Hi, a builder of indexing tables wants a motor made for its next table, and I'd like us to take it on. It's a flat 4.5 kW AC servo motor that always knows where the table stands. They need 2,000 a year. It has to give 21.5 N m at 2,000 rpm all day, 55 N m for short index steps, and reach 3,000 rpm at light load. Their 200 V class drive gives 22 A a phase, 60 A peak. Keep cogging under 2% of rated torque, peak to peak. After a power cut the position must still be right over at least 500 motor turns, with no battery. The position electronics sit in their cabinet and will be matched to our sensor. Cabinets get swapped, so one motor's calibration must stay with that motor. Their fitters also want to change the sensor without pulling the rotor.

The motor bolts on from behind, to a steel base of 550 x 550 x 30 mm with a 200 mm pilot bore, four M12 on a 235 circle and a 220 mm square to sit on. The hub takes a 35 h6 shaft, 70 mm long, with a 10 mm key and an M8 end thread. It loads the shaft with 800 N sideways at mid-length and 300 N towards the motor. Pilots stick after a few years, so fitters need a way to push the motor off. There's 200 mm behind the mounting face, and 185 mm from shaft centre to the end of the connectors, which must both be on one side. One person lifts it, so 25 kg at most.

The shops reach 40 °C, with coolant and swarf about, so IP65. Nobody will supply cooling air or water. The table has its own clamp, so no brake. Their cables end in a size 24 four-contact plug for power and a 12-way round plug with a 3/4-20 thread for signals.

# The design

**Torque in 200 mm**

The shaft is loaded lightly for its size; the length is what's hard. Behind the mounting face I have to fit two bearings, a winding and a position sensor that counts turns.

Torque grows with the square of the air gap's diameter, so I use the width that the 220 mm face gives me. The stator is 190 mm across, with a 117 mm bore and a stack 50 mm long. Rated torque then asks for a shear of 21.5 / (2π x 0.0585² x 0.05) = 20 kPa in the gap, and 51 kPa at peak. A slimmer motor with a 70 mm bore would need a stack of 50 x (117/70)² = 140 mm. Everything else takes 130 mm, so it would end 270 mm behind the face.

The winding is the next choice. A distributed winding for eight poles spans about 56 mm at mid-slot, so its end turns stand some 30 mm high. I use twelve slots with one coil a tooth, whose ends stand 13.5 mm out. That saves about 30 mm, and the bearing hubs reach in under the end turns.

Each coil has 92 turns of 1.12 mm wire, and the four coils of a phase lie in parallel. A coil holds 146 g of copper, which is about 0.41 Ω warm. At 22 A a phase the loss is 12 x 5.5² x 0.41 = 149 W. At 3,000 rpm the induced line voltage is √3 x 21.5 x 314 / (3 x 22) = 177 V warm. Cold magnets bring it to an estimated 187 V, so a 200 V drive has little in hand.

Twelve slots and eight poles cog 24 times a turn. I split the magnets into two rows and set them 7.5 degrees apart, half a cogging period. The magnets are 5.5 mm thick and crowned, under 0.25 mm of glass tape, which leaves a running gap of 0.75 mm. At 3,000 rpm a 36 g magnet pulls outward with about 194 N. Over its 36 x 25 mm seat that is 0.2 MPa, where a magnet adhesive for 150 °C holds several, even without the tape.

**Shaft and bearings**

The bearing centres are 18 and 98 mm behind the face, and the 800 N acts 35 mm in front of it. The front bearing carries 800 x 133 / 80 = 1,330 N and the rear one 530 N. A sealed 6208 in front, rated near 30 kN, has a fatigue life above 70,000 hours at 2,000 rpm, even with the 300 N axial load added; its grease will give out first. It is located both ways, by a shoulder and circlip on the shaft and by a shoulder and retainer in the flange. The 6206 at the rear floats under a 160 N wave washer, so the shaft can grow.

The 35 mm diameter runs the hub's full 70 mm, up to a 40 mm shoulder level with the mounting face, less a 1 mm root radius that the hub's chamfer must clear. A shoulder 2 mm in front of the face would leave the hub only 68 mm. The flange's boss and the seal start 0.5 mm behind the face, clear of the turning hub. The seal's case then reaches 0.25 mm over the circlip, but it is open to 51.6 mm there, and the circlip's lugs turn within 50.3 mm. The sealing lip ends 0.9 mm in front of the circlip.

Bending at the circlip groove is 800 x 44 / 5,177 = 7 MPa, and peak torque adds 55,000 / 10,354 = 5.3 MPa of shear. With a notch factor of 4 on both, that makes √(28² + 3 x 21²) = 46 MPa, against a fatigue limit near 250. The key's flank sees 55,000 / 17.5 / (40 x 3) = 26 MPa, of about 100 allowed. The rotor core is pressed 0.06 mm tight on a 45 mm seat and slips only near 1,000 N m, even with the widest H7 bore. C45 is enough for the shaft, but needs a hardened seal track and ground seats, which aren't in the model yet.

**Steel parts in hot aluminium**

With no air or water supplied, heat must leave through the housing and the table's base, so the frame is aluminium. It grows away from steel: a 190 mm seat opens by 190 x 11.5e-6 x 70 = 0.15 mm for 70 K. I therefore shrink the housing on 0.3 mm tight, at 150 °C. Four 5 x 50 spring pins, half in the stack and half in the housing, key the stator whatever the fit does. At peak torque each carries 55 / 0.095 / 4 = 145 N. The bearing seats would open by 0.05 to 0.06 mm in the same way, so both bearings sit in knurled steel liners that are bored after pressing in.

The housing has one section from end to end, so at 2,000 a year I extrude it in 6063. Fins, bolt channels and pin grooves then come free of machining. Its ends are turned after shrinking. Flange and rear shield are A356, gravity die cast with draft and turned where they fit. The thin sensor cover and power box are A380 die castings. The motor takes 200,000 stator sheets a year, which calls for a progressive die; insulators, slot wedges and bobbins are moulded.

**Counting turns without a battery**

An optical encoder is the obvious choice, but I expect nearly 90 °C at the sensor, and many of them stop at 85. It would also usually need gears or a battery to count turns. I choose a reluctance resolver: laminated rotors turn off-centre between four wound teeth, with little electronics beyond a small memory.

One rotor geared down 600 times would move 0.6 degrees a turn, too little to tell turns apart safely. Two rotors at 1/24 and 1/25 move 15 and 14.4 degrees a turn, and together they repeat only after 600 turns. The gears are 17:51 twice, then 18:48 and 18:50.

The rotors are only 0.5 mm off-centre. If they sat on the motor shaft, a sideways shift of 0.02 mm in its bearings could read as 0.02 / 0.5 rad, over 2 degrees. So the sensor has its own shaft and bearings, and its two fast rotors are opposed so that a shift cancels. An Oldham coupling joins the shafts within 7.5 mm. Its bronze disc has spring fingers that take up all play to 0.1 N m, and the sensor needs 0.03.

**Wiring, assembly and service**

Three AWG 12 leads pass a silicone bush into the power box, curl there and click into the receptacle from behind. The earth lead goes to a bare milled pad on the housing. A thermal switch on one coil opens at 150 °C. The sensor's board holds the zero offsets and error table, and its loom lies in a loop so that the cover comes off far enough to unplug it. The board's JST GH plugs are rated only to 85 °C, so a hotter-rated type must replace them.

The front bearing and retainer go into the flange first, while a driver still reaches the screws. The rotor is pressed through, then circlip and seal go in from the front. The wound housing is lowered over the rotor, the rear shield follows, and four M8 x 110 bolts close the frame. The sensor, its cover and the power box come last. Four cover screws and three clamps free the sensor again with the rotor in place, but a new sensor must be turned to the winding's zero and its offsets and error table written to its board.

**Against the brief**

- Rated torque at 40 °C without supplied cooling: to be tested. I estimate 140 °C at the winding's hottest place, against 180 for the class H wire and 150 where the thermal switch opens, so a heat run on the first motor decides it.
- 55 N m at 60 A: to be tested. In proportion to current it would be 59 N m, and saturation takes some of that; a field calculation must show how much before the sheets are tooled.
- 3,000 rpm on 200 V: to be tested. By calculation the motor reaches it at light load, as long as the drive gives its full 200 V, but 187 V is an estimate, so the induced voltage must be measured on a cold motor. On a supply 10% low, a cold motor falls short, with 187 V against 180. The drive must then weaken the field, which takes some of its current; whether theirs can is a question for the buyer.
- Cogging: to be tested; estimated at 0.3 N m, or 1.4%.
- 500 turns without a battery: met, with 600.
- Calibration kept with the motor: met, by a memory soldered to the sensor's board and good for 125 °C. Sensor change with the rotor in: met only with the motor off the table. Drawing the cover takes about 60 mm of free room behind the motor, and the brief leaves 200 - 180 = 20 mm. The buyer must say whether that will do, or whether the table can give 40 mm more.
- Pilot, bolt circle, shaft end and key: met, with a 200 h7 pilot, 13.5 mm holes on 235 mm, a 220 mm square face, a 10 mm keyway, an M8 end thread and the 35 h6 end 70 mm long up to its shoulder. Connectors: met in size, thread, number of contacts and side; the signal plug's contact layout has still to be matched to their cable.
- Shaft loads: met, at 46 MPa of 250 in the groove, and by the front bearing's life.
- Pushing off: met, by four M10 jacking threads in the flange.
- Length: met, 180 mm. Reach to the connector side: met, 166.4 mm of 185 with the shipping cap on.
- Mass: met on an estimate of 20.7 kg, of 25. Brake: none, as asked.
- IP65: to be tested. It rests on a lip seal, three greased O-rings and flat gaskets.

Three more weak spots stay open. With the scatter of extrusion and lathe, the loosest housings lift off the stack when hot; the pins still hold it, but heat flows less well. Seat and stack need tolerances that together take less than 0.3 - 0.15 = 0.15 mm; the model has none yet. The sensor has many small parts that we must make ourselves. Its accuracy within a turn rests on the error table and has yet to be measured; the buyer must say what the table needs.

design.py (build123d, millimetres) builds the pieces and their assembly, and ends with product, the parts list, where each made piece names the folder of its shop programs. Its other words: bodies: what moves as one, the first standing still; joins: how the copies of a body hold; joints: a tree, each at 0 in the pose drawn; couples: gears, screws, belts and cables; cables: drawn only; order: each copy with the way it comes from, and how far; show: about six seconds of the product at work; stands: false if it is held, hung or bolted down; mounted: what a wall, door or bench holds; part_of: the larger machine; in_place: wound, tied or threaded where it sits; carries: the load of its use; yearly: how many are made in a year; spec: the ratings, loads, sizes and flows of such a product; drives: what moves each axis; tolerances: datums, sizes and fits that matter, by piece. Part 1 of 3:

FILE: design.py
"""Flat-frame AC servo motor for a turntable, 4.5 kW, with a multi-turn reluctance resolver."""

from math import acos, cos, degrees, hypot, lcm, pi, radians, sin, tan

from build123d import *


# A round piece has its z along the shaft. "..._AT" is a distance behind the mounting face.
# In that frame the nameplate is at 90 degrees and the power box at 180.

# Holes and fits
PITCH = {2.5: 0.45, 3: 0.5, 4: 0.7, 5: 0.8, 8: 1.25, 10: 1.5}
CLEAR = {2.5: 2.7, 3: 3.4, 4: 4.5, 5: 5.5, 8: 9}
LEAD_IN, SMALL_LEAD_IN = 0.5, 0.3
CLOSE_PLAY, SEAT_PLAY, SLIP_PLAY, SPIGOT_PLAY, BOND_PLAY, END_PLAY = 0.01, 0.025, 0.04, 0.08, 0.1, 0.2
GEAR_TIGHT, SENSOR_TIGHT, JOURNAL_TIGHT, SMALL_TIGHT, CORE_TIGHT, LINER_TIGHT = 0.005, 0.008, 0.012, 0.02, 0.06, 0.08
BALANCE_TIGHT = 0.1  # brass grows more than the shaft, and must grip on a hot rotor
FRONT_LINER_PLAY, REAR_LINER_PLAY = 0.01, 0.02  # H6 and G6, bored after the liners are pressed in
CORD, GROOVE_W, GROOVE_DEEP = 1.5, 2, 1.15  # O-ring cord and its groove
CAST_DRAFT, DIE_DRAFT, MOULD_DRAFT = 2, 1.5, 0.5

# Bearings: bore, outside, width
FRONT_BEARING, REAR_BEARING = (40, 80, 18), (30, 62, 16)  # 6208 and 6206
SENSOR_BEARING, GEAR_BEARING = (5, 11, 5), (4, 9, 4)  # 685 and 684
FRONT_BEARING_AT, REAR_BEARING_AT, LINER_WALL, WAVE_GAP = 9, 90, 3, 2
FRONT_BEARING_END, REAR_BEARING_END = FRONT_BEARING_AT + FRONT_BEARING[2], REAR_BEARING_AT + REAR_BEARING[2]
SEAL_D, SEAL_W, SEAL_AT = 55, 7, 0.5  # DIN 3760 shaft seal 40 x 55 x 7

# Front flange: IEC 60072 style face with a 200 h7 pilot and four holes on a 235 circle
FLANGE, FLANGE_ROUND, FLANGE_T = 220, 268, 16
PILOT_D, PILOT_L, RECESS_D, RECESS_DEEP = 200, 4, 188, 3
PILOT_R = (PILOT_D - 0.02) / 2  # the middle of h7
MOUNT_CIRCLE, MOUNT_D = 235, 13.5
SPOT_FACE_D, SPOT_FACE_AT = 26, FLANGE_T - 1  # seats for ISO 7089 M12 washers
JACK_CIRCLE, JACK_ANGLE, JACK_THREAD = 250, 52.5, 10
BOSS_D, BOSS_AT, RIB_W = 66, 0.5, 4  # the boss stays clear of the hub, which ends at the mounting face
PAD_ROUND = 252
WEB_BACK, FRONT_HUB_D, INNER_RIB_TOP = 8.5, 108, 15
RETAINER_CIRCLE, RETAINER_BORE, RETAINER_THREAD, RETAINER_TAP = 97, 70, 5, 11
FRONT_HUB_END = FRONT_BEARING_END - 0.2  # the bearing stands proud, so that the retainer clamps it
PLATE_T = 3.04  # stock plate for the retainer and the balance plates

# Housing
HOUSING_AT, HOUSING_L, HOUSING_FLATS, HOUSING_D, HOUSING_ROUND = 18, 92, 215, 210, 238
PANEL_W, FIN_T = 49, 2.6
FINS = [(-40, 107.5), (40, 107.5), (55.5, 105), (63, 89.5)]  # place across a side, and height of the tip
CHANNEL = [(-45, 92), (-50.5, 107.5, 1), (-65.5, 99, 1), (-59.5, 83)]  # bolt channel; its crown lies on HOUSING_ROUND
FLUTE_D, FLUTE_STEP = 1.4, 1.1  # fine grooves, and degrees from one to the next
FLUTE_ROWS = [(36.5, 15), (54.6, 3), (59.6, 6), (69.1, 7), (104.5, 7), (114.1, 2)]  # first angle, count
STATOR_SEAT, STATOR_SHOULDER_D, REGISTER, SPIGOT_L, SPIGOT_WALL = 190, 188, 196, 5, 5
# The housing is shrunk on, so that it still takes the stack's heat when it is warm.
# Four spring pins, half in the stack and half in the housing, key the stator at any heat.
SHRINK_TIGHT, KEY_PIN_D, KEY_PIN_L, KEY_PINS = 0.3, 5, 50, 4
TIE_CIRCLE, TIE_ANGLE, TIE_THREAD, TIE_L, TIE_TAP, TIE_WASHER_T = 224, 30, 8, 110, 13.2, 0.8
DOWEL_D, DOWEL_L, DOWEL_R, DOWEL_HOLE, DOWEL_PASS = 4, 10, 102.5, 6, 4.3  # tight in the housing, it only clocks a shield
LEAD_HOLE_AT, LEAD_HOLE_D, BUSH_BORE = 97, 14, 10
EARTH_PAD, EARTH_PAD_R, EARTH_PAD_DEEP = (26, 33), 4, 0.2  # milled and left bare for the earth lug and the box

# Rear shield
SHIELD_AT = HOUSING_AT + HOUSING_L
SHIELD_T, SHIELD_FLATS, SHIELD_ROUND, LUG_W, RELIEF_D = 6, 216, 241, 132, 212
REAR_HUB_D, COVER_SEAT_D, COVER_AT, COVER_SPIGOT, SENSOR_AT, SHIELD_BORE_D = 78, 132, 118, 98, 116, 46
CLAMP_AT = COVER_AT + SPIGOT_L
COVER_CIRCLE, COVER_TAP, CLAMP_CIRCLE, CLAMP_TAP = 119, 8.5, 82, 7.5
WIRE_HOLE_R, WIRE_HOLE_ANGLE, WIRE_HOLE_D = 43, 202.5, 6.5  # the thermal switch's plug passes it
PRY_W, PRY_FROM, PRY_TO, PRY_DEEP = 8, 50.5, 68.5, 1.5  # two notches for a blade under the cover's foot

# Shaft: 35 h6 end with a DIN 6885 keyway
SHAFT_D, SHAFT_OUT, END_THREAD, END_TAP = 35, 70, 8, 20
SHAFT_R = (SHAFT_D - 0.008) / 2  # the middle of h6
KEY_W, KEY_H, KEY_L, KEYWAY_L, KEYWAY_DEEP, KEYWAY_ANGLE = 10, 8, 50, 55, 5, 193
CLIP_GROOVE_D, CLIP_GROOVE_W, CLIP_T = 37.5, 1.85, 1.75  # DIN 471 for 40
COLLAR_D, CORE_SEAT, CORE_SEAT_END, REAR_SHOULDER_D = 49, 45, 88, 36

# Stator and rotor: 12 slots, 8 poles
SHEET, SHEETS, STACK_AT = 0.5, 100, 34.5
STACK_L = SHEET * SHEETS
STACK_END = STACK_AT + STACK_L
SLOTS, STATOR_BORE, TOOTH_W, SHOE_AT, SLOT_BACK, SLOT_MOUTH = 12, 117, 17.5, 60.5, 83, 3.5
PAPER, CUFF, CAP_T, CHEEK_T, END_TURN = 0.25, 3, 4.5, 1.5, 9
PEG_D, PEG_L, PEG_R = 3, 3, 88
WEDGE_T, WEDGE_LAP, SEPARATOR_T = 0.8, 3, 1.3
NEEDLE_LANE = 4  # left between two coils for a 3 mm winding needle
COIL_FROM, COIL_TO, COIL_HOLE = SHOE_AT + PAPER + WEDGE_T + 0.05, SLOT_BACK - 2 * PAPER, TOOTH_W + 2 * PAPER
COIL_BACK = STACK_END + CAP_T + END_TURN
POLES, ROTOR_CORE_D, MAGNET_T, MAGNET_ARC, CROWN_R, BAND_T, BALANCE_D = 8, 104, 5.5, 40, 42, 0.25, 84
MAGNET_L, SKEW = STACK_L / 2, 180 / lcm(SLOTS, POLES)  # two crowned rows, half a cogging period apart, cog 0.3 N m from peak to peak
SWITCH_R, SWITCH_ANGLE, SWITCH_D, SWITCH_H, SWITCH_SLEEVE_L, SWITCH_SLEEVE_T = 66.5, 240, 8, 4, 20, 0.5

# Power box, with an MS3102 size 24 receptacle
BOX_AT, BOX_H, BOX_TOP, BOX_FRONT, BOX_FOOT_H, BOX_R = 86, 32, 45, 29, 6, 2.5
BOX_ROOM, BOX_FLOOR, BOX_BOSS_D, BOX_CORE, BOX_CORE_H = 38, 3, 8, 5, 18
BOX_SCREWS, BOX_TAP, WINDOW_L, WINDOW_W, EARTH_OFFSET, EARTH_TAP = (16, 24), 9.5, 34, 12, -3, 8.5
GASKET_T, GASKET_SQUEEZE = 1, 0.2
GASKET_GAP = GASKET_T - GASKET_SQUEEZE
BOX_LAND, BOX_LAND_R, BOX_LAND_H = (24, 31), 3, GASKET_GAP + EARTH_PAD_DEEP  # bare; it earths the box and limits the gasket's squeeze
POWER_FLANGE, POWER_FLANGE_T, POWER_SCREWS, POWER_THREAD, POWER_L, POWER_TAP = 44.5, 3.2, 34.9, 38.1, 23.5, 9
POWER_CONTACT_R, POWER_BARREL, POWER_BARREL_L, POWER_HOLE = 8.5, 34.9, 9, 3.7
RED_CAP_D, RED_CAP_LIP, RED_CAP_LIP_T, RED_CAP_L, RED_CAP_WALL, RED_CAP_DISH, RED_CAP_GRIP = 40.5, 43.5, 1.6, 15.5, 1.3, 0.5, 0.2
LOCK_WASHER = (3.2, 5.5, 0.45)  # serrated, under the screws of both receptacles

# Sensor cover, with a round signal receptacle
COVER_D, COVER_END, COVER_WALL = 82, 180, 2.5
COVER_FOOT_D, COVER_FOOT_T, COVER_EAR_D, COVER_STEP_AT = 105, 5, 12, 132
SIGNAL_AT, SIGNAL_PAD, SIGNAL_PAD_W, SIGNAL_HOLE, SIGNAL_TAP, PAD_FROM = 163, 45, 31, 17, 5.3, 28
SIGNAL_FLANGE, SIGNAL_FLANGE_T, SIGNAL_SCREWS, SIGNAL_THREAD, SIGNAL_L, SIGNAL_REAR_L = 29, 2.2, 23, 19.05, 14, 6.5
SIGNAL_CAP_D, SIGNAL_CAP_L, SIGNAL_CAP_END, RIVET_H = 22, 11, 2, 4
BEAD_D, BEAD_PITCH, CHAIN_DROP, EYELET_T, BELL_D, BELL_L, BELL_AT = 3, 3.6, 34, 0.5, 4.2, 5.5, 6

# Oldham coupling with a sprung bronze disc between two pairs of dogs
HUB_D, HUB_L, DOG_BORE, DOG_W, DOG_H, DOG_LEAD, DOG_SLOPE, DOG_ROOM_D, DOG_ROOM_DEEP = 20, 5.6, 12, 4, 3.5, 1.2, 30, 8, 3
DOG_R = (HUB_D + DOG_BORE) / 4
COUPLING_PLAY, DISC_D, DISC_T, WINDOW_FROM, SLIT = 0.3, 44, 0.76, 5, 0.6
FINGER_W, FINGER_ROOT, FINGER_PAD, FINGER_GRIP = 1.5, 20, 2, 0.2  # each finger presses with 7 N, so there is no play up to 0.1 N m; the sensor needs 0.03
DISC_AT = REAR_BEARING_END + COUPLING_PLAY
HUB_AT = DISC_AT + DISC_T + COUPLING_PLAY

# Multi-turn resolver; its places are measured from its seat in the rear shield
# Stacks 1 and 2 count turns. Stacks 3 and 4 read the shaft: their rotors and exciters are opposed, so that a sideways shift cancels.
SENSOR_BOSS_D, SENSOR_BOSS_L, SENSOR_RIM_D, SENSOR_RIM_T, SENSOR_D, SENSOR_BORE = 44, 2.5, 73, 11, 68, 58
SENSOR_WAVE_GAP = 0.8
GEAR_FLOOR, PARTITION_AT, PARTITION_T, SENSOR_JOINT = 5, 13, 5, 15
CASE_FRONT = SENSOR_JOINT + 2.5  # the partition's collar is clamped between flange and case
STACKS, RESOLVER_AT, RESOLVER_SHEETS, SPACER_L, SPACER_BORE = 4, 20.5, 5, 4.75, 53
STACK_GAP = 0.4  # the stators are bonded into the case, and this takes up the scatter of their sheets
RESOLVER_L = RESOLVER_SHEETS * SHEET
RESOLVER_PITCH = RESOLVER_L + SPACER_L
RESOLVER_END = RESOLVER_AT + (STACKS - 1) * RESOLVER_PITCH + RESOLVER_L
RESOLVER_BORE, RESOLVER_YOKE, RESOLVER_TOOTH = 26, 44.5, 8
BOBBIN_L, BOBBIN_WALL, BOBBIN_CHEEK, WINDING_T, EXCITER_FROM = 3.9, 0.8, 1.3, 1.2, 13.4
PICKUP_FROM = EXCITER_FROM + BOBBIN_L
CASE_FLOOR, CASE_BACK, CASE_RECESS_D = 47.5, 54.5, 50
CASE_CIRCLE, CASE_SCREW_ANGLE, CASE_SINK_D, CASE_SINK, CASE_TAP = 63, 30, 5, 2.7, 6
PIN_D, PIN_L, PIN_R, PIN_ANGLE, PIN_TIGHT = 3, 50, 24.8, 160, 0.01
PORT_R, PORT_D, PORT_ANGLES = 17.5, 10, (45, 135, 225)
BOARD_D, BOARD_T, BOARD_FLAT, SOCKET_AT, BOARD_CIRCLE, BOARD_TAP = 66, 1.6, 28, 27, 59, 5.5
CLAMP_D, CLAMP_LIP_D, CLAMP_LIP_T, CLAMP_H = 8.6, 13, 2, SENSOR_AT + SENSOR_RIM_T - CLAMP_AT
ECCENTRIC_D, ECCENTRIC_SHEETS, ECCENTRICITY, ECCENTRIC_SEAT, TIMING_D, TIMING_R = 24, 6, 0.5, 15, 1.5, 9.75
ECCENTRIC_T = ECCENTRIC_SHEETS * SHEET
ECCENTRIC_AT = RESOLVER_AT + (RESOLVER_L - ECCENTRIC_T) / 2
SLOW_L, SHOULDER_D, RACE_D = 6.4, 5.7, 6.6
BUSH_NOSE, BUSH_COLLAR_D, BUSH_GRIP = RESOLVER_PITCH - SLOW_L, 17, 6.5

# Sensor gears: 17:51 twice, then 18:48 and 18:50, which gives 1/24 and 1/25
FINE_MODULE, FINE_PINION, FINE_WHEEL, GEAR_W, BACKLASH = 0.4, 17, 51, 3, 0.04
SLOW_MODULE, SLOW_PINION, SLOW_WHEELS = 0.5, 18, {"A": (48, 0.5), "B": (50, -0.5)}  # teeth and profile shift
FINE_CENTRES, SLOW_CENTRES, COUNTER_ANGLE = FINE_MODULE * (FINE_PINION + FINE_WHEEL) / 2, 16.75, 315
IDLER_ANGLE = COUNTER_ANGLE - degrees(acos(SLOW_CENTRES / 2 / FINE_CENTRES))
FIRST_WHEEL_AT, SECOND_WHEEL_AT, WHEEL_SEAT, COUNTER_D = 5.6, 9.2, 5, 6.35
SLOW_PINIONS_AT = [ECCENTRIC_AT + ECCENTRIC_T + 0.5 + k * RESOLVER_PITCH for k in range(2)]

# Nameplate and packing
LABEL_L, LABEL_W, LABEL_R, LABEL_T = 60, 19, 1, 0.3
BAG_W, BAG_L, BAG_T, BAG_FILM, BAG_AT, BAG_TOP, TAPE_W, TAPE_L, TAPE_T = 38, 66, 10, 0.3, 38, -6, 18, 30, 0.2

STANDING = (Align.CENTER, Align.CENTER, Align.MIN)
HANGING = (Align.CENTER, Align.CENTER, Align.MAX)


def polar(radius, angle):
    return radius * cos(radians(angle)), radius * sin(radians(angle))


def turned(point, angle):
    """A point (x, y, ...) swung about the origin."""
    x, y, *rest = point
    c, s = polar(1, angle)
    return (x * c - y * s, x * s + y * c, *rest)


def lean(height, draft):
    return height * tan(radians(draft))


def outline(points, plane=Plane.XY):
    """A closed sketch through (x, y) or (x, y, corner radius)."""
    with BuildSketch(plane) as sketch:
        with BuildLine():
            Polyline([p[:2] for p in points], close=True)
        make_face()
        for x, y, *radius in points:
            if radius:
                fillet(sketch.vertices().sort_by_distance((x, y, 0))[0], radius[0])
    return sketch.sketch


def section(points):
    """A half section (radius, z) for a revolve about z."""
    return outline(points, Plane.XZ)


def ring_section(bore, outside, length, edge):
    """A plain ring with its four edges broken."""
    a, b = bore / 2, outside / 2
    return [(a, edge), (a + edge, 0), (b - edge, 0), (b, edge), (b, length - edge), (b - edge, length), (a + edge, length), (a, length - edge)]


def spigot(diameter, root, tip):
    """A spigot's outside from root to tip, with its O-ring groove and lead-in."""
    r, way = (diameter - SPIGOT_PLAY) / 2, 1 if tip > root else -1
    near, far = (root + tip - way * GROOVE_W) / 2, (root + tip + way * GROOVE_W) / 2
    floor = diameter / 2 - GROOVE_DEEP
    return [(r, root), (r, near), (floor, near), (floor, far), (r, far), (r, tip - way * LEAD_IN), (r - LEAD_IN, tip)]


def tap_drill(thread):
    return round(thread - PITCH[thread] + 0.001, 2 if thread <= 3 else 1)


def drill_depth(thread, depth):
    return depth + 1.6 * PITCH[thread]


def tapped_hole(thread, depth):
    """A blind thread at each current location, with its tap drill running on."""
    CounterBoreHole(tap_drill(thread) / 2, thread / 2, depth, drill_depth(thread, depth))


def from_below(z):
    return Location((0, 0, z), (180, 0, 0))


def gear_outline(module, teeth, z, shift=0):
    """20 degree involute teeth, the first of them on +x."""
    pitch = module * teeth / 2
    base, tip, root = pitch * cos(radians(20)), pitch + module * (1 + shift), pitch - module * (1.25 - shift)

    def half_tooth(r):
        roll = acos(min(base / r, 1))
        at_pitch = (pi / 2 + 2 * shift * tan(radians(20)) - BACKLASH / module) / teeth
        return degrees(at_pitch + tan(radians(20)) - radians(20) - tan(roll) + roll)

    foot = max(base, root)
    flanks = [[polar(r, side * half_tooth(r)) for r in (foot, (foot + tip) / 2, tip)] for side in (-1, 1)]
    with BuildSketch() as tooth:
        with BuildLine():
            for flank in flanks:
                ThreePointArc(flank)
            Line(flanks[0][2], flanks[1][2])
            Polyline(flanks[0][0], polar(root - module, -half_tooth(foot)), polar(root - module, half_tooth(foot)), flanks[1][0])
        make_face()
    with BuildSketch(Plane.XY.offset(z)) as sketch:
        Circle(root)
        with PolarLocations(0, teeth):
            add(tooth.sketch)
    return sketch.sketch


def meshed(driver_angle, driver_teeth, teeth, direction):
    """The angle at which a gear lies in mesh with its driver; direction leads from the driver to it."""
    return direction + 180 + (180 + (direction - driver_angle) * driver_teeth) / teeth


# ---------------------------------------------------------------- frame

def lug_outline(flats, tip_round, z):
    """Four wide lugs with relieved corners between them, where the mounting bolts pass."""
    with BuildSketch(Plane.XY.offset(z)) as sketch:
        Rectangle(flats, LUG_W)
        Rectangle(LUG_W, flats)
        Circle(tip_round / 2, mode=Mode.INTERSECT)
        Circle(RELIEF_D / 2)
        fillet([v for v in sketch.vertices() if hypot(v.X, v.Y) < RELIEF_D / 2 + 0.1], 4)
    return sketch.sketch


FRONT_LINER_D, REAR_LINER_D = FRONT_BEARING[1] + 2 * LINER_WALL, REAR_BEARING[1] + 2 * LINER_WALL
FLANGE_RECESS = [(BOSS_D / 2, BOSS_AT, 1), (BOSS_D / 2 + 1, RECESS_DEEP, 2), (RECESS_D / 2 - 0.5, RECESS_DEEP, 2.5), (RECESS_D / 2, -PILOT_L)]
FLANGE_POCKET = [(REGISTER / 2 - SPIGOT_WALL, HOUSING_AT + SPIGOT_L), (REGISTER / 2 - SPIGOT_WALL - 0.7, WEB_BACK, 3),
                 (FRONT_HUB_D / 2 + 0.9, WEB_BACK, 3), (FRONT_HUB_D / 2, FRONT_HUB_END)]
FLANGE_FACE = [(PILOT_R - LEAD_IN, -PILOT_L), (PILOT_R, LEAD_IN - PILOT_L), (PILOT_R, 0), (FLANGE_ROUND / 2 + 2, 0)]
FLANGE_BEARING_BORE = [(FRONT_LINER_D / 2 + LEAD_IN, FRONT_HUB_END), (FRONT_LINER_D / 2, FRONT_HUB_END - LEAD_IN), (FRONT_LINER_D / 2, FRONT_BEARING_AT),
                       (RETAINER_BORE / 2, FRONT_BEARING_AT), (RETAINER_BORE / 2, FRONT_BEARING_AT - 0.8), (SEAL_D / 2 - 1, FRONT_BEARING_AT - 0.8)]
FLANGE_SEAL_BORE = [(SEAL_D / 2 - 1, SEAL_AT + SEAL_W), (SEAL_D / 2, SEAL_AT + SEAL_W), (SEAL_D / 2, BOSS_AT + LEAD_IN), (SEAL_D / 2 + LEAD_IN, BOSS_AT)]
FLANGE_SECTION = [*FLANGE_RECESS, *FLANGE_FACE, (FLANGE_ROUND / 2 + 2, HOUSING_AT), *spigot(REGISTER, HOUSING_AT, HOUSING_AT + SPIGOT_L),
                  *FLANGE_POCKET, *FLANGE_BEARING_BORE, *FLANGE_SEAL_BORE]


def rib(web, crest, inner, length, angle):
    """A drafted radial rib that grows from a web, with round crest and roots."""
    way = 1 if crest > web else -1
    half = [(RIB_W / 2 + 3, web - way), (RIB_W / 2 + 3, web - 0.05 * way), (RIB_W / 2 + 0.5, web - 0.05 * way, 1.6), (RIB_W / 2, crest, 1.2)]
    across = Plane(origin=(*polar(inner, angle), 0), x_dir=(*polar(1, angle + 90), 0), z_dir=(*polar(1, angle), 0))
    with BuildPart() as part:
        extrude(outline([*half, *[(-x, *rest) for x, *rest in half[::-1]]], across), amount=length, dir=across.z_dir)
    return part.part


def flange_body(half_section):
    """The flange without its drilled holes, turned or as cast."""
    below = PILOT_L + 4
    with BuildPart() as part:
        with BuildSketch(Plane.XY.offset(-below)):
            Rectangle(FLANGE + 2 * lean(below, CAST_DRAFT / 2), FLANGE + 2 * lean(below, CAST_DRAFT / 2))
            Circle(FLANGE_ROUND / 2 + lean(below, CAST_DRAFT / 2), mode=Mode.INTERSECT)
        extrude(amount=below + FLANGE_T, taper=CAST_DRAFT / 2)
        extrude(lug_outline(FLANGE - 2 * lean(FLANGE_T, CAST_DRAFT / 2), PAD_ROUND, FLANGE_T), amount=FLANGE_T, taper=CAST_DRAFT / 2)
        revolve(section(half_section), Axis.Z, mode=Mode.INTERSECT)
        # Four diagonal ribs in the recess
        add([rib(RECESS_DEEP, BOSS_AT + 0.2, BOSS_D / 2 - 2, (RECESS_D - BOSS_D) / 2 + 4, 45 + 90 * k) for k in range(4)])
        # Eight ribs from the hub to the rim
        add([rib(WEB_BACK, INNER_RIB_TOP, FRONT_HUB_D / 2 - 2, (REGISTER - FRONT_HUB_D) / 2, 45 * k) for k in range(8)])
    return part.part


def make_front_flange():
    with BuildPart() as part:
        add(flange_body(FLANGE_SECTION))
        with PolarLocations(MOUNT_CIRCLE / 2, 4, 45):
            Hole(MOUNT_D / 2)
        with Locations((0, 0, SPOT_FACE_AT)), PolarLocations(MOUNT_CIRCLE / 2, 4, 45):
            Cylinder(SPOT_FACE_D / 2, HOUSING_AT, align=STANDING, mode=Mode.SUBTRACT)
        with Locations(*[Pos(*polar(JACK_CIRCLE / 2, JACK_ANGLE + 90 * k)) * from_below(0) for k in range(4)]):
            CounterSinkHole(JACK_THREAD / 2, JACK_THREAD / 2 + LEAD_IN, counter_sink_angle=90)
        with Locations((0, 0, HOUSING_AT)):
            with PolarLocations(TIE_CIRCLE / 2, 4, TIE_ANGLE):
                tapped_hole(TIE_THREAD, TIE_TAP)
            with Locations((0, DOWEL_R)):
                Hole(DOWEL_PASS / 2, DOWEL_HOLE)
        with Locations((0, 0, FRONT_HUB_END)), PolarLocations(RETAINER_CIRCLE / 2, 4, 45):
            tapped_hole(RETAINER_THREAD, RETAINER_TAP)
    return part.part


def housing_profile():
    """The extruded section without its bore. It repeats every quarter turn."""
    with BuildSketch() as sketch:
        Circle(HOUSING_D / 2)
        with Locations(*[polar(HOUSING_D / 2, first + FLUTE_STEP * i + 90 * k) for first, count in FLUTE_ROWS for i in range(count) for k in range(4)]):
            Circle(FLUTE_D / 2, mode=Mode.SUBTRACT)
        RectangleRounded(HOUSING_FLATS, PANEL_W, 1.2)
        RectangleRounded(PANEL_W, HOUSING_FLATS, 1.2)
        for across, tip in FINS:
            with PolarLocations(0, 4), Locations((across, tip - 12)):
                SlotOverall(24, FIN_T, rotation=90)
        with PolarLocations(0, 4):
            add(channel_outline())
        with PolarLocations(TIE_CIRCLE / 2, 4, TIE_ANGLE):
            Circle(CLEAR[TIE_THREAD] / 2, mode=Mode.SUBTRACT)
    return sketch.sketch


def channel_outline():
    """One tie bolt's channel, crowned to the circle round the section."""
    (inner, inner_top, outer_top, outer) = CHANNEL
    with BuildSketch() as sketch:
        with BuildLine():
            Polyline(outer_top[:2], outer, inner, inner_top[:2])
            RadiusArc(outer_top[:2], inner_top[:2], HOUSING_ROUND / 2)
        make_face()
        fillet(sketch.vertices().sort_by(Axis.Y)[-2:], inner_top[2])
    return sketch.sketch


STACK_SHOULDER = STACK_AT - HOUSING_AT
REGISTER_L = SPIGOT_L + 0.5
FRONT_REGISTER = [(REGISTER / 2 + LEAD_IN, 0), (REGISTER / 2, 2 * LEAD_IN), (REGISTER / 2, REGISTER_L)]
REAR_REGISTER = [(r, HOUSING_L - z) for r, z in FRONT_REGISTER]
STATOR_BED = [(STATOR_SEAT / 2 + LEAD_IN, HOUSING_L - REGISTER_L), (STATOR_SEAT / 2, HOUSING_L - REGISTER_L - 1.5), (STATOR_SEAT / 2, STACK_SHOULDER), (STATOR_SHOULDER_D / 2, STACK_SHOULDER)]
HOUSING_BORE = [*REAR_REGISTER, *STATOR_BED, (STATOR_SHOULDER_D / 2, REGISTER_L), *FRONT_REGISTER[::-1]]
KEY_PIN_PLACES = [polar(STATOR_SEAT / 2, TIE_ANGLE + 360 * k / KEY_PINS) for k in range(KEY_PINS)]


def make_housing():
    with BuildPart() as part:
        extrude(housing_profile(), amount=HOUSING_L)
        revolve(section([(0, HOUSING_L), *HOUSING_BORE, (0, 0)]), Axis.Z, mode=Mode.SUBTRACT)
        with Locations(*KEY_PIN_PLACES):  # extruded grooves
            Hole(KEY_PIN_D / 2)
        with Locations(Pos(0, DOWEL_R) * from_below(0), (0, DOWEL_R, HOUSING_L)):
            Hole((DOWEL_D - SMALL_TIGHT) / 2, DOWEL_HOLE)
        # Seat of the power box: the bare pad, its screws, the earth screw and the way for the leads
        seat = Plane((EARTH_PAD_DEEP - HOUSING_FLATS / 2, 0, BOX_AT - HOUSING_AT), x_dir=(0, 0, 1), z_dir=(-1, 0, 0))
        with BuildSketch(seat):
            RectangleRounded(*EARTH_PAD, EARTH_PAD_R)
        extrude(amount=EARTH_PAD_DEEP, mode=Mode.SUBTRACT)
        with Locations(seat):
            with GridLocations(*BOX_SCREWS, 2, 2):
                tapped_hole(4, BOX_TAP)
            with Locations((EARTH_OFFSET, 0)):
                tapped_hole(4, EARTH_TAP)
            with Locations((LEAD_HOLE_AT - BOX_AT, 0)):
                Hole(LEAD_HOLE_D / 2, 20)
    return part.part


# The rear shield's z = 0 is the face that lies on the housing
HUB_FRONT, HUB_FLOOR = REAR_BEARING_AT - SHIELD_AT, REAR_BEARING_END + WAVE_GAP - SHIELD_AT
COVER_SEAT, SENSOR_SEAT, CLAMP_SEAT = COVER_AT - SHIELD_AT, SENSOR_AT - SHIELD_AT, CLAMP_AT - SHIELD_AT
SHIELD_POCKET = [(REAR_HUB_D / 2, HUB_FRONT), (REAR_HUB_D / 2 + 0.9, 0, 3), (REGISTER / 2 - SPIGOT_WALL - 0.3, 0, 3), (REGISTER / 2 - SPIGOT_WALL, -SPIGOT_L)]
SHIELD_BACK = [(SHIELD_ROUND / 2 + 2, SHIELD_T), (COVER_SEAT_D / 2 + 2, SHIELD_T), (COVER_SEAT_D / 2, COVER_SEAT), *spigot(COVER_SPIGOT, COVER_SEAT, CLAMP_SEAT)]
SHIELD_BORE = [(REAR_LINER_D / 2 + LEAD_IN, HUB_FRONT), (REAR_LINER_D / 2, HUB_FRONT + LEAD_IN), (REAR_LINER_D / 2, HUB_FLOOR), (SHIELD_BORE_D / 2, HUB_FLOOR)]
SENSOR_SOCKET = [(SENSOR_RIM_D / 2 + LEAD_IN, CLAMP_SEAT), (SENSOR_RIM_D / 2, CLAMP_SEAT - LEAD_IN), (SENSOR_RIM_D / 2, SENSOR_SEAT),
                 (SHIELD_BORE_D / 2 + LEAD_IN, SENSOR_SEAT), (SHIELD_BORE_D / 2, SENSOR_SEAT - LEAD_IN)]
SHIELD_SECTION = [*SHIELD_POCKET, *spigot(REGISTER, 0, -SPIGOT_L)[::-1], (SHIELD_ROUND / 2 + 2, 0), *SHIELD_BACK, *SENSOR_SOCKET, *SHIELD_BORE[::-1]]


def shield_body(half_section):
    """The rear shield without its drilled holes, turned or as cast."""
    rib_h, reach = SPIGOT_L - 0.5, 30
    with BuildPart() as part:
        extrude(lug_outline(SHIELD_FLATS, SHIELD_ROUND, 0), amount=reach, taper=CAST_DRAFT)
        extrude(lug_outline(SHIELD_FLATS, SHIELD_ROUND, 0), amount=-reach, taper=CAST_DRAFT)
        revolve(section(half_section), Axis.Z, mode=Mode.INTERSECT)
        add([rib(0, -rib_h, REAR_HUB_D / 2 - 1, (REGISTER - REAR_HUB_D) / 2 - 3, 45 * k) for k in range(8)])
        with Locations((0, 0, -SPIGOT_L)), PolarLocations(COVER_CIRCLE / 2, 4, 45):
            Cone(5, 5.8, SPIGOT_L + 1, align=STANDING)
        with BuildSketch(Plane.XY.offset(COVER_SEAT - PRY_DEEP)):  # pry notches
            with PolarLocations((PRY_FROM + PRY_TO) / 2, 2, 90):
                RectangleRounded(PRY_TO - PRY_FROM, PRY_W, 1.5)
        extrude(amount=2 * SPIGOT_L, taper=-CAST_DRAFT, mode=Mode.SUBTRACT)
    return part.part


def make_rear_shield():
    with BuildPart() as part:
        add(shield_body(SHIELD_SECTION))
        with PolarLocations(TIE_CIRCLE / 2, 4, TIE_ANGLE):
            Hole(CLEAR[TIE_THREAD] / 2)
        with Locations((0, DOWEL_R)):
            Hole(DOWEL_PASS / 2)
        with Locations(polar(WIRE_HOLE_R, WIRE_HOLE_ANGLE)):
            Hole(WIRE_HOLE_D / 2)
        with Locations((0, 0, COVER_SEAT)), PolarLocations(COVER_CIRCLE / 2, 4, 45):
            tapped_hole(4, COVER_TAP)
        with Locations((0, 0, CLAMP_SEAT)), PolarLocations(CLAMP_CIRCLE / 2, 3):
            tapped_hole(4, CLAMP_TAP)
    return part.part


# The liners are knurled outside, which holds them in the hot aluminium
FRONT_LINER = ring_section(FRONT_BEARING[1] + FRONT_LINER_PLAY, FRONT_LINER_D + LINER_TIGHT, FRONT_HUB_END - FRONT_BEARING_AT, LEAD_IN)
REAR_LINER = ring_section(REAR_BEARING[1] + REAR_LINER_PLAY, REAR_LINER_D + LINER_TIGHT, REAR_BEARING[2] + WAVE_GAP, LEAD_IN)


def revolved(half_section):
    with BuildPart() as part:
        revolve(section(half_section), Axis.Z)
    return part.part


def make_front_liner():
    return revolved(FRONT_LINER)


def make_rear_liner():
    return revolved(REAR_LINER)


RETAINER_D = FRONT_HUB_D + 4


def make_bearing_retainer():
    with BuildPart() as part:
        with BuildSketch():
            Circle(RETAINER_D / 2)
            Circle(RETAINER_BORE / 2, mode=Mode.SUBTRACT)
            with PolarLocations(RETAINER_CIRCLE / 2, 4, 45):
                Circle(CLEAR[RETAINER_THREAD] / 2, mode=Mode.SUBTRACT)
        extrude(amount=PLATE_T)
    return part.part


def make_nameplate():
    with BuildPart() as part:
        with BuildSketch():
            RectangleRounded(LABEL_L, LABEL_W, LABEL_R)
        extrude(amount=LABEL_T)
    return part.part


# ---------------------------------------------------------------- rotor

FRONT_JOURNAL_R, REAR_JOURNAL_R = (FRONT_BEARING[0] + JOURNAL_TIGHT) / 2, (REAR_BEARING[0] + JOURNAL_TIGHT) / 2
CORE_SEAT_R, COLLAR_END, DOG_END = (CORE_SEAT + CORE_TIGHT) / 2, STACK_AT - PLATE_T, REAR_BEARING_END + DOG_H
CLIP_GROOVE_AT = FRONT_BEARING_AT - CLIP_GROOVE_W
SHAFT_FRONT = [(SHAFT_R - 1, -SHAFT_OUT), (SHAFT_R, 1 - SHAFT_OUT), (SHAFT_R, 0, 1), (FRONT_JOURNAL_R - 0.6, 0), (FRONT_JOURNAL_R, 1.5),
               (FRONT_JOURNAL_R, FRONT_BEARING_END), (COLLAR_D / 2 - LEAD_IN, FRONT_BEARING_END), (COLLAR_D / 2, FRONT_BEARING_END + LEAD_IN)]
SHAFT_REAR = [(COLLAR_D / 2, COLLAR_END), (CORE_SEAT_R, COLLAR_END), (CORE_SEAT_R, CORE_SEAT_END - LEAD_IN), (CORE_SEAT_R - LEAD_IN, CORE_SEAT_END),
              (REAR_SHOULDER_D / 2, CORE_SEAT_END), (REAR_SHOULDER_D / 2, REAR_BEARING_AT), (REAR_JOURNAL_R, REAR_BEARING_AT),
              (REAR_JOURNAL_R, REAR_BEARING_END - 1), (REAR_JOURNAL_R - LEAD_IN, REAR_BEARING_END), (HUB_D / 2, REAR_BEARING_END)]
DOG_RAMP = DOG_LEAD / tan(radians(DOG_SLOPE))


def dogs():
    """Two driving dogs on the x axis, standing on z = 0, with a lead-in on each flank."""
    flank = [(DOG_W / 2, 0), (DOG_W / 2, DOG_H - DOG_RAMP), (DOG_W / 2 - DOG_LEAD, DOG_H)]
    with BuildPart() as part:
        extrude(outline([*flank, *[(-y, z) for y, z in flank[::-1]]], Plane.YZ), amount=HUB_D, both=True)
        add(tube(DOG_BORE, HUB_D, DOG_H), mode=Mode.INTERSECT)
    return part.part


def make_shaft():
    with BuildPart() as part:
        revolve(section([(0, -SHAFT_OUT), *SHAFT_FRONT, *SHAFT_REAR, (0, REAR_BEARING_END)]), Axis.Z)
        with Locations((0, 0, CLIP_GROOVE_AT)):
            add(revolved([(CLIP_GROOVE_D / 2, 0), (COLLAR_D / 2, 0), (COLLAR_D / 2, CLIP_GROOVE_W), (CLIP_GROOVE_D / 2, CLIP_GROOVE_W)]), mode=Mode.SUBTRACT)
        # Output keyway, open at the shaft's end
        with BuildSketch(Plane.YZ.offset(SHAFT_D / 2 - KEYWAY_DEEP)):
            with Locations((0, -SHAFT_OUT)):
                SlotOverall(2 * KEYWAY_L, KEY_W, rotation=90)
        extrude(amount=KEY_H, mode=Mode.SUBTRACT)
        # Dogs that drive the sensor, and room for those of its hub
        with Locations(Location((0, 0, REAR_BEARING_END), (0, 0, 90))):
            add(dogs())
        with Locations((0, 0, REAR_BEARING_END)), PolarLocations(DOG_R, 2):
            Hole(DOG_ROOM_D / 2, DOG_ROOM_DEEP)
        with Locations(from_below(-SHAFT_OUT)):
            tapped_hole(END_THREAD, END_TAP)
            Cone(END_THREAD / 2 - 1, END_THREAD / 2 + LEAD_IN, 1.5, align=HANGING, mode=Mode.SUBTRACT)
    return part.part


ROTOR_CORE = ring_section(CORE_SEAT, ROTOR_CORE_D, STACK_L, LEAD_IN)


def make_rotor_core():
    return revolved(ROTOR_CORE)


BALANCE_BORE_R = CORE_SEAT_R - BALANCE_TIGHT / 2
BALANCE_PLATE = [(BALANCE_BORE_R, 0), (BALANCE_D / 2, 0), (BALANCE_D / 2, PLATE_T), (BALANCE_BORE_R + LEAD_IN, PLATE_T), (BALANCE_BORE_R, PLATE_T - LEAD_IN)]


def make_balance_plate():
    return revolved(BALANCE_PLATE)


CROWN_CENTRE = ROTOR_CORE_D / 2 + MAGNET_T - CROWN_R


def make_magnet():
    with BuildPart() as part:
        with BuildSketch():
            add(outline([(0, 0), polar(ROTOR_CORE_D, -MAGNET_ARC / 2), polar(ROTOR_CORE_D, MAGNET_ARC / 2)]))
            with Locations((CROWN_CENTRE, 0)):
                Circle(CROWN_R, mode=Mode.INTERSECT)
            Circle(ROTOR_CORE_D / 2, mode=Mode.SUBTRACT)
        extrude(amount=MAGNET_L)
    return part.part


def tube(bore, outside, length):
    with BuildPart() as part:
        Cylinder(outside / 2, length, align=STANDING)
        Hole(bore / 2)
    return part.part


def make_rotor_band():
    """Tape drawn taut over the crowns of one row of magnets."""
    with BuildPart() as part:
        for reach, mode in ((CROWN_R + BAND_T, Mode.ADD), (CROWN_R, Mode.SUBTRACT)):
            with BuildSketch():
                RegularPolygon(CROWN_CENTRE, POLES)
                offset(amount=reach)
            extrude(amount=MAGNET_L, mode=mode)
    return part.part


# ---------------------------------------------------------------- stator

HALF_SLOT = 180 / SLOTS


def slot_edge(along, gap):
    """How far from a tooth's middle a line lies that keeps this gap from the slot's middle."""
    return lean(along, HALF_SLOT) - gap / cos(radians(HALF_SLOT))


def slot_corners(inset=0):
    """One slot about +x, without its mouth."""
    shoe, back, flank = SHOE_AT + inset, SLOT_BACK - inset, TOOTH_W / 2 + inset
    corners = [(shoe, slot_edge(shoe, SLOT_MOUTH / 2)), (shoe, flank, 0.6 - inset), (back, flank, 0.6 - inset)]
    side = [turned(corner, -HALF_SLOT) for corner in corners]
    return [*side, (back / cos(radians(HALF_SLOT)), 0), *[(x, -y, *radius) for x, y, *radius in side[::-1]]]


STATOR_SLOT = [(STATOR_BORE / 2 - 2, -SLOT_MOUTH / 2), *slot_corners(), (STATOR_BORE / 2 - 2, SLOT_MOUTH / 2)]
STATOR_D, PEG_HOLE, LINER_L = STATOR_SEAT + SHRINK_TIGHT, PEG_D + BOND_PLAY, STACK_L + 2 * CUFF


def make_stator_lamination():
    with BuildPart() as part:
        with BuildSketch():
            Circle(STATOR_D / 2)
            Circle(STATOR_BORE / 2, mode=Mode.SUBTRACT)
            with PolarLocations(0, SLOTS, HALF_SLOT):
                add(outline(STATOR_SLOT), mode=Mode.SUBTRACT)
            with Locations(*KEY_PIN_PLACES):  # these notches also line the sheets up in the stacking fixture
                Circle(KEY_PIN_D / 2, mode=Mode.SUBTRACT)
            with PolarLocations(PEG_R, SLOTS):
                Circle(PEG_HOLE / 2, mode=Mode.SUBTRACT)
        extrude(amount=SHEET)
    return part.part


def make_slot_liner():
    """It stands a cuff's length out of the stack at both ends."""
    with BuildPart() as part:
        extrude(outline([*slot_corners(), *slot_corners(PAPER)[::-1]]), amount=LINER_L, dir=(0, 0, 1))
    return part.part


def wedge_face(along):
    """One face of the wedge's foot, which lies on the liner behind both tooth shoes: tip, ridge, tip."""
    x, y = turned((along, slot_edge(SHOE_AT, SLOT_MOUTH / 2) - WEDGE_LAP), -HALF_SLOT)
    return [(x, y), (along / cos(radians(HALF_SLOT)), 0), (x, -y)]


WEDGE_UNDER, WEDGE_OVER = wedge_face(SHOE_AT + PAPER), wedge_face(SHOE_AT + PAPER + WEDGE_T)


def make_slot_wedge():
    """Its foot shuts the slot's mouth, and its web parts the two phases."""
    root, tip = WEDGE_UNDER[1][0] + WEDGE_T / 2, COIL_TO / cos(radians(HALF_SLOT))
    with BuildPart() as part:
        extrude(outline([*WEDGE_UNDER, *WEDGE_OVER[::-1]]), amount=LINER_L, dir=(0, 0, 1))
        with BuildSketch(Plane.YZ.offset(root)):
            with Locations((0, LINER_L / 2)):
                Rectangle(SEPARATOR_T, LINER_L)
        extrude(amount=tip - root, taper=1.1 * MOULD_DRAFT)
    return part.part


CHEEK_H, INNER_CHEEK_W, OUTER_CHEEK_W, SADDLE_R = CAP_T + END_TURN + 0.4, 28, 41, CAP_T - CUFF


def make_tooth_insulator():
    """It covers a tooth's end between the liners' cuffs, and carries the turns over their edges."""
    arch = [(-TOOTH_W / 2, 0), (TOOTH_W / 2, 0), (TOOTH_W / 2, CAP_T, SADDLE_R), (-TOOTH_W / 2, CAP_T, SADDLE_R)]
    with BuildPart() as part:
        with BuildSketch():
            with Locations((SHOE_AT - CHEEK_T / 2, 0)):
                Rectangle(CHEEK_T, INNER_CHEEK_W)
            with Locations(((SHOE_AT + COIL_FROM) / 2, 0)):  # keeps the turns off the shoe, where the wedge slides in
                Rectangle(COIL_FROM - SHOE_AT, TOOTH_W - 2)
            with Locations((SLOT_BACK + CHEEK_T / 2, 0)):
                Rectangle(CHEEK_T, OUTER_CHEEK_W)
        extrude(amount=CHEEK_H, taper=2 * MOULD_DRAFT)
        extrude(outline(arch, Plane.YZ.offset(SHOE_AT - 0.5)), amount=SLOT_BACK - SHOE_AT + 1, dir=(1, 0, 0))
        # The saddle is cored out from below
        with BuildSketch():
            with Locations(((COIL_FROM + COIL_TO) / 2, 0)), GridLocations(0, (TOOTH_W - CHEEK_T) / 2, 1, 2):
                RectangleRounded(COIL_TO - COIL_FROM, (TOOTH_W - 3 * CHEEK_T) / 2, 1)
        extrude(amount=CAP_T - CHEEK_T, taper=2 * MOULD_DRAFT, mode=Mode.SUBTRACT)
        # Tab, with the peg that enters the stack
        with BuildSketch():
            with Locations((SLOT_BACK + 0.5, 0)):
                Rectangle(PEG_R + PEG_D - SLOT_BACK - 0.5, 2 * PEG_D, align=(Align.MIN, Align.CENTER))
        extrude(amount=CHEEK_T)
        with Locations((PEG_R, 0)):
            Cylinder(PEG_D / 2, PEG_L, align=HANGING)
        chamfer(part.edges().sort_by(Axis.Z)[0], SMALL_LEAD_IN)
    return part.part


def make_stator_coil():
    with BuildPart() as part:
        for along, corner in ((COIL_FROM, 7), (COIL_TO, 10)):
            with BuildSketch(Plane.YZ.offset(along)):
                with Locations((0, STACK_L / 2)):
                    RectangleRounded(2 * slot_edge(along, NEEDLE_LANE / 2), STACK_L + 2 * (CAP_T + END_TURN), corner)
        loft(ruled=True)
        with BuildSketch(Plane.YZ):
            with Locations((0, STACK_L / 2)):
                RectangleRounded(COIL_HOLE, STACK_L + 2 * CAP_T, SADDLE_R)
        extrude(amount=STATOR_SEAT, mode=Mode.SUBTRACT)
    return part.part


def make_thermal_switch():
    with BuildPart() as part:
        Cylinder(SWITCH_D / 2, SWITCH_H, align=STANDING)
        fillet(part.edges().sort_by(Axis.Z)[-1], 1)
    return part.part


def make_switch_sleeve():
    """A flattened sleeve along y, which reaches 6 past the switch at both ends."""
    with BuildPart() as part:
        with BuildSketch(Plane.XZ):
            with Locations((0, SWITCH_H / 2 + SWITCH_SLEEVE_T)):
                RectangleRounded(SWITCH_D + 2 * SWITCH_SLEEVE_T, SWITCH_H + 2 * SWITCH_SLEEVE_T, SWITCH_SLEEVE_T)
                Rectangle(SWITCH_D, SWITCH_H, mode=Mode.SUBTRACT)
        extrude(amount=SWITCH_SLEEVE_L / 2, both=True)
    return part.part


BUSH_L, SLEEVE_L, SLEEVE_BORE = 12, 12, 3


def make_lead_bush():
    return revolved(ring_section(BUSH_BORE, LEAD_HOLE_D + 0.2, BUSH_L, LEAD_IN))


def make_wire_sleeve():
    return revolved(ring_section(SLEEVE_BORE, WIRE_HOLE_D + 0.2, SLEEVE_L, SMALL_LEAD_IN))


# ---------------------------------------------------------------- power box

BOX_SIDE = BOX_TOP / 2 + lean(BOX_H, DIE_DRAFT * 2 / 3)


def box_outline(z):
    """The box's outside at a height: drafted all round, and sloping at the front above its foot."""
    side = BOX_TOP / 2 + lean(BOX_H - z, DIE_DRAFT * 2 / 3)
    foot = BOX_FRONT - lean(min(z, BOX_FOOT_H), DIE_DRAFT * 2 / 3)
    front = foot - (foot - BOX_TOP / 2) * max(z - BOX_FOOT_H, 0) / (BOX_H - BOX_FOOT_H)
    return [(-front, -side, BOX_R), (side, -side, BOX_R), (side, side, BOX_R), (-front, side, BOX_R)]

def box_body(stock=0):
    """The box without its drilled holes; as cast it has stock on its faces."""
    with BuildPart() as part:
        loft([outline(box_outline(z), Plane.XY.offset(z)) for z in (-stock, BOX_FOOT_H, BOX_H + stock)], ruled=True)
        with BuildSketch():
            RectangleRounded(*BOX_LAND, BOX_LAND_R)
        extrude(amount=-BOX_LAND_H - stock)
        with BuildSketch(Plane.XY.offset(BOX_H + 1)) as room:
            Rectangle(BOX_ROOM, BOX_ROOM)
            with GridLocations(POWER_SCREWS + BOX_BOSS_D, POWER_SCREWS + BOX_BOSS_D, 2, 2):
                RectangleRounded(2 * BOX_BOSS_D, 2 * BOX_BOSS_D, BOX_BOSS_D / 2, mode=Mode.SUBTRACT)
            fillet([v for v in room.vertices() if max(abs(v.X), abs(v.Y)) > BOX_ROOM / 2 - 0.1], 1.5)
        extrude(amount=BOX_FLOOR - BOX_H - 1, taper=DIE_DRAFT, mode=Mode.SUBTRACT)
        with BuildSketch(Plane.XY.offset(BOX_FLOOR)):  # window for the leads and the earth screw
            SlotOverall(WINDOW_L, WINDOW_W)
        extrude(amount=-BOX_FLOOR - BOX_LAND_H - 1, taper=3 * DIE_DRAFT, mode=Mode.SUBTRACT)
        # The thick front wall and the corners are cored out from below
        pocket = [outline([(-front, -half, 1), (-back, -half, 1), (-back, half, 1), (-front, half, 1)], Plane.XY.offset(z))
                  for z, front, back, half in ((-1, BOX_FRONT - 2.5, BOX_ROOM / 2 + 1.5, BOX_ROOM / 2), (14, BOX_FRONT - 4.5, BOX_ROOM / 2 + 2.3, BOX_ROOM / 2 - 0.8))]
        loft(pocket, ruled=True, mode=Mode.SUBTRACT)
        with BuildSketch(Plane.XY.offset(-1)):
            corner = POWER_SCREWS / 2 + 0.8
            with Locations((corner, corner), (corner, -corner)):
                Circle(BOX_CORE / 2)
            with Locations((-corner - 1.5, corner), (-corner - 1.5, -corner)):
                SlotOverall(BOX_CORE + 3, BOX_CORE)
        extrude(amount=BOX_CORE_H + 1, taper=DIE_DRAFT, mode=Mode.SUBTRACT)
    return part.part


def make_power_box():
    with BuildPart() as part:
        add(box_body())
        with Locations((0, 0, BOX_FLOOR)), GridLocations(*BOX_SCREWS, 2, 2):
            Hole(CLEAR[4] / 2, BOX_FLOOR + BOX_LAND_H)
        with Locations((0, 0, BOX_H)), GridLocations(POWER_SCREWS, POWER_SCREWS, 2, 2):
            tapped_hole(3, POWER_TAP)
    return part.part


def make_box_gasket():
    with BuildPart() as part:
        with BuildSketch():
            add(outline(box_outline(0)))
            SlotOverall(WINDOW_L, WINDOW_W, mode=Mode.SUBTRACT)
            RectangleRounded(*EARTH_PAD, EARTH_PAD_R, mode=Mode.SUBTRACT)
        extrude(amount=GASKET_T)
    return part.part


def square_plate(side, corner, screws, bore, thickness, hole=CLEAR[3]):
    """A receptacle's flange or gasket."""
    with BuildPart() as part:
        with BuildSketch():
            RectangleRounded(side, side, corner)
            with GridLocations(screws, screws, 2, 2):
                Circle(hole / 2, mode=Mode.SUBTRACT)
            if bore:
                Circle(bore / 2, mode=Mode.SUBTRACT)
        extrude(amount=thickness)
    return part.part


def make_power_gasket():
    return square_plate(POWER_FLANGE + 1.5, 1, POWER_SCREWS, POWER_BARREL + 0.6, GASKET_T, POWER_HOLE)


def make_power_receptacle():
    crest, root = POWER_THREAD / 2, POWER_THREAD / 2 - 0.8
    rings = [point for k in range(3) for point in ((root, POWER_FLANGE_T + 1.6 + 1.4 * k), (crest, POWER_FLANGE_T + 2.3 + 1.4 * k))]
    with BuildPart() as part:
        add(square_plate(POWER_FLANGE, 4, POWER_SCREWS, 0, POWER_FLANGE_T, POWER_HOLE))
        revolve(section([(0, -POWER_BARREL_L), (POWER_BARREL / 2, -POWER_BARREL_L), (POWER_BARREL / 2, 1), (root, 1), *rings,
                         (crest, POWER_L - 0.8), (root, POWER_L), (16.5, POWER_L), (16.5, 8), (0, 8)]), Axis.Z)
        with Locations((0, 0, 8)), PolarLocations(POWER_CONTACT_R, 4):  # pins
            Cylinder(1.8, 13, align=STANDING)
        with Locations((0, 16.2, 8)):  # polarising key
            Box(2, 3, POWER_L - 9, align=STANDING)
    return part.part


def make_shipping_cap():
    bore, face, lip = (POWER_THREAD - RED_CAP_GRIP) / 2, RED_CAP_L - RED_CAP_DISH, RED_CAP_L - RED_CAP_LIP_T
    floor = face - RED_CAP_WALL
    mouth = bore + lean(floor - 3, 2 * MOULD_DRAFT)
    return revolved([(mouth, 1.5), (mouth + SMALL_LEAD_IN, 0), (RED_CAP_D / 2, 0), (RED_CAP_D / 2 + lean(lip, 2 * MOULD_DRAFT), lip, 0.5), (RED_CAP_LIP / 2, lip),
                     (RED_CAP_LIP / 2, RED_CAP_L, 0.7), (bore + 0.4, RED_CAP_L), (bore - 0.6, face), (0, face), (0, floor), (bore, floor), (bore, floor - 3)])


LUG_T, LUG_REACH, LUG_H, EARTH_WASHER_T = 0.8, 6.5, 8, 0.5


def make_earth_lug():
    with BuildPart() as part:
        with BuildSketch():
            Circle(4)
            with Locations((-LUG_REACH / 2, 0)):
                Rectangle(LUG_REACH, 4)
            Circle(2.15, mode=Mode.SUBTRACT)
        extrude(amount=LUG_T)
        with Locations((-LUG_REACH, 0)):
            Cylinder(2.3, LUG_H, align=STANDING)
    return part.part


# ---------------------------------------------------------------- sensor cover

COVER_L, COVER_STEP = COVER_END - COVER_AT, COVER_STEP_AT - COVER_AT
COVER_WAIST = COVER_D / 2 + lean(COVER_L - COVER_STEP - 9, DIE_DRAFT * 2 / 3)
COVER_OUTSIDE = [(COVER_FOOT_D / 2, 0), (COVER_FOOT_D / 2 - lean(COVER_STEP, DIE_DRAFT), COVER_STEP + 0.5, 3), (COVER_WAIST, COVER_STEP + 9.5, 3), (COVER_D / 2, COVER_L, 1.5), (0, COVER_L)]
COVER_INSIDE = [(0, COVER_L - COVER_WALL), (COVER_D / 2 - COVER_WALL - 0.3, COVER_L - COVER_WALL, 1.5), (COVER_WAIST - COVER_WALL + 0.1, COVER_STEP + 8, 3),
                (COVER_SPIGOT / 2 - 0.8, COVER_STEP - 0.5, 3), (COVER_SPIGOT / 2 - 0.6, SPIGOT_L + 1.5)]
COVER_BORE = [(COVER_SPIGOT / 2, SPIGOT_L + 0.5), (COVER_SPIGOT / 2, 2 * LEAD_IN), (COVER_SPIGOT / 2 + LEAD_IN, 0)]


def cover_body(bore, stock=0):
    """The cover without its holes; as cast it has stock under its foot."""
    with BuildPart() as part:
        revolve(section([(0, -stock), (COVER_FOOT_D / 2, -stock), *COVER_OUTSIDE[1:]]), Axis.Z)
        with BuildSketch(Plane.XY.offset(-stock)):  # ears
            with PolarLocations(COVER_CIRCLE / 2 - COVER_EAR_D / 2, 4, 45):
                SlotOverall(2 * COVER_EAR_D, COVER_EAR_D)
        extrude(amount=COVER_FOOT_T + stock, taper=CAST_DRAFT)
        # Flat pad for the signal receptacle
        pads = [outline([(-face, -half, 1.5), (-30, -half), (-30, half), (-face, half, 1.5)], Plane.XY.offset(z))
                for z, face, half in ((COVER_STEP, SIGNAL_PAD + 1.2, SIGNAL_PAD_W / 2 + 0.8), (COVER_L - 1.8, SIGNAL_PAD + 0.3, SIGNAL_PAD_W / 2))]
        loft(pads, ruled=True)
        revolve(section([*COVER_INSIDE, *bore, (0, -stock)]), Axis.Z, mode=Mode.SUBTRACT)
    return part.part


def make_sensor_cover():
    with BuildPart() as part:
        add(cover_body(COVER_BORE))
        with Locations((-SIGNAL_PAD - 5, 0, PAD_FROM)):  # the pad is milled flat
            Box(10, 2 * SIGNAL_PAD_W, COVER_L, align=STANDING, mode=Mode.SUBTRACT)
        with Locations((0, 0, COVER_FOOT_T)), PolarLocations(COVER_CIRCLE / 2, 4, 45):
            Hole(CLEAR[4] / 2, COVER_FOOT_T)
        with Locations(Plane((-SIGNAL_PAD, 0, SIGNAL_AT - COVER_AT), x_dir=(0, 0, 1), z_dir=(-1, 0, 0))):
            Hole(SIGNAL_HOLE / 2, 12)
            with GridLocations(SIGNAL_SCREWS, SIGNAL_SCREWS, 2, 2):
                tapped_hole(3, SIGNAL_TAP)
    return part.part


def make_signal_gasket():
    return square_plate(SIGNAL_FLANGE, 2, SIGNAL_SCREWS, SIGNAL_HOLE, GASKET_T)


SIGNAL_CUPS = [(along, 2.5 * (k - 2.5)) for along in (1.8, -1.8) for k in range(6)]


def make_signal_receptacle():
    crest = SIGNAL_THREAD / 2
    with BuildPart() as part:
        add(square_plate(SIGNAL_FLANGE, 3, SIGNAL_SCREWS, 0, SIGNAL_FLANGE_T))
        revolve(section([(0, -3.5), (8, -3.5), (8, 1), (crest, 1), (crest, SIGNAL_L), (7.7, SIGNAL_L), (7.7, 5), (0, 5)]), Axis.Z)
        with Locations(*SIGNAL_CUPS):
            Cylinder(0.8, SIGNAL_REAR_L, align=HANGING)
            Cylinder(0.5, SIGNAL_L - 2, align=STANDING)
    return part.part


def make_signal_cap():
    """Its z = 0 lies on the receptacle's mouth."""
    rim = SIGNAL_CAP_END - SIGNAL_CAP_L
    return revolved([(0, 0), (SIGNAL_THREAD / 2, 0), (SIGNAL_THREAD / 2, rim), (SIGNAL_CAP_D / 2, rim), (SIGNAL_CAP_D / 2, SIGNAL_CAP_END, 0.5), (0, SIGNAL_CAP_END)])


def make_cap_rivet():
    neck = RIVET_H / 2
    return revolved([(0, 0), (2.8, 0), (2.8, neck), (1.5, neck), (1.5, neck + EYELET_T), (2.8, neck + EYELET_T), (2.8, RIVET_H, 1), (0, RIVET_H)])
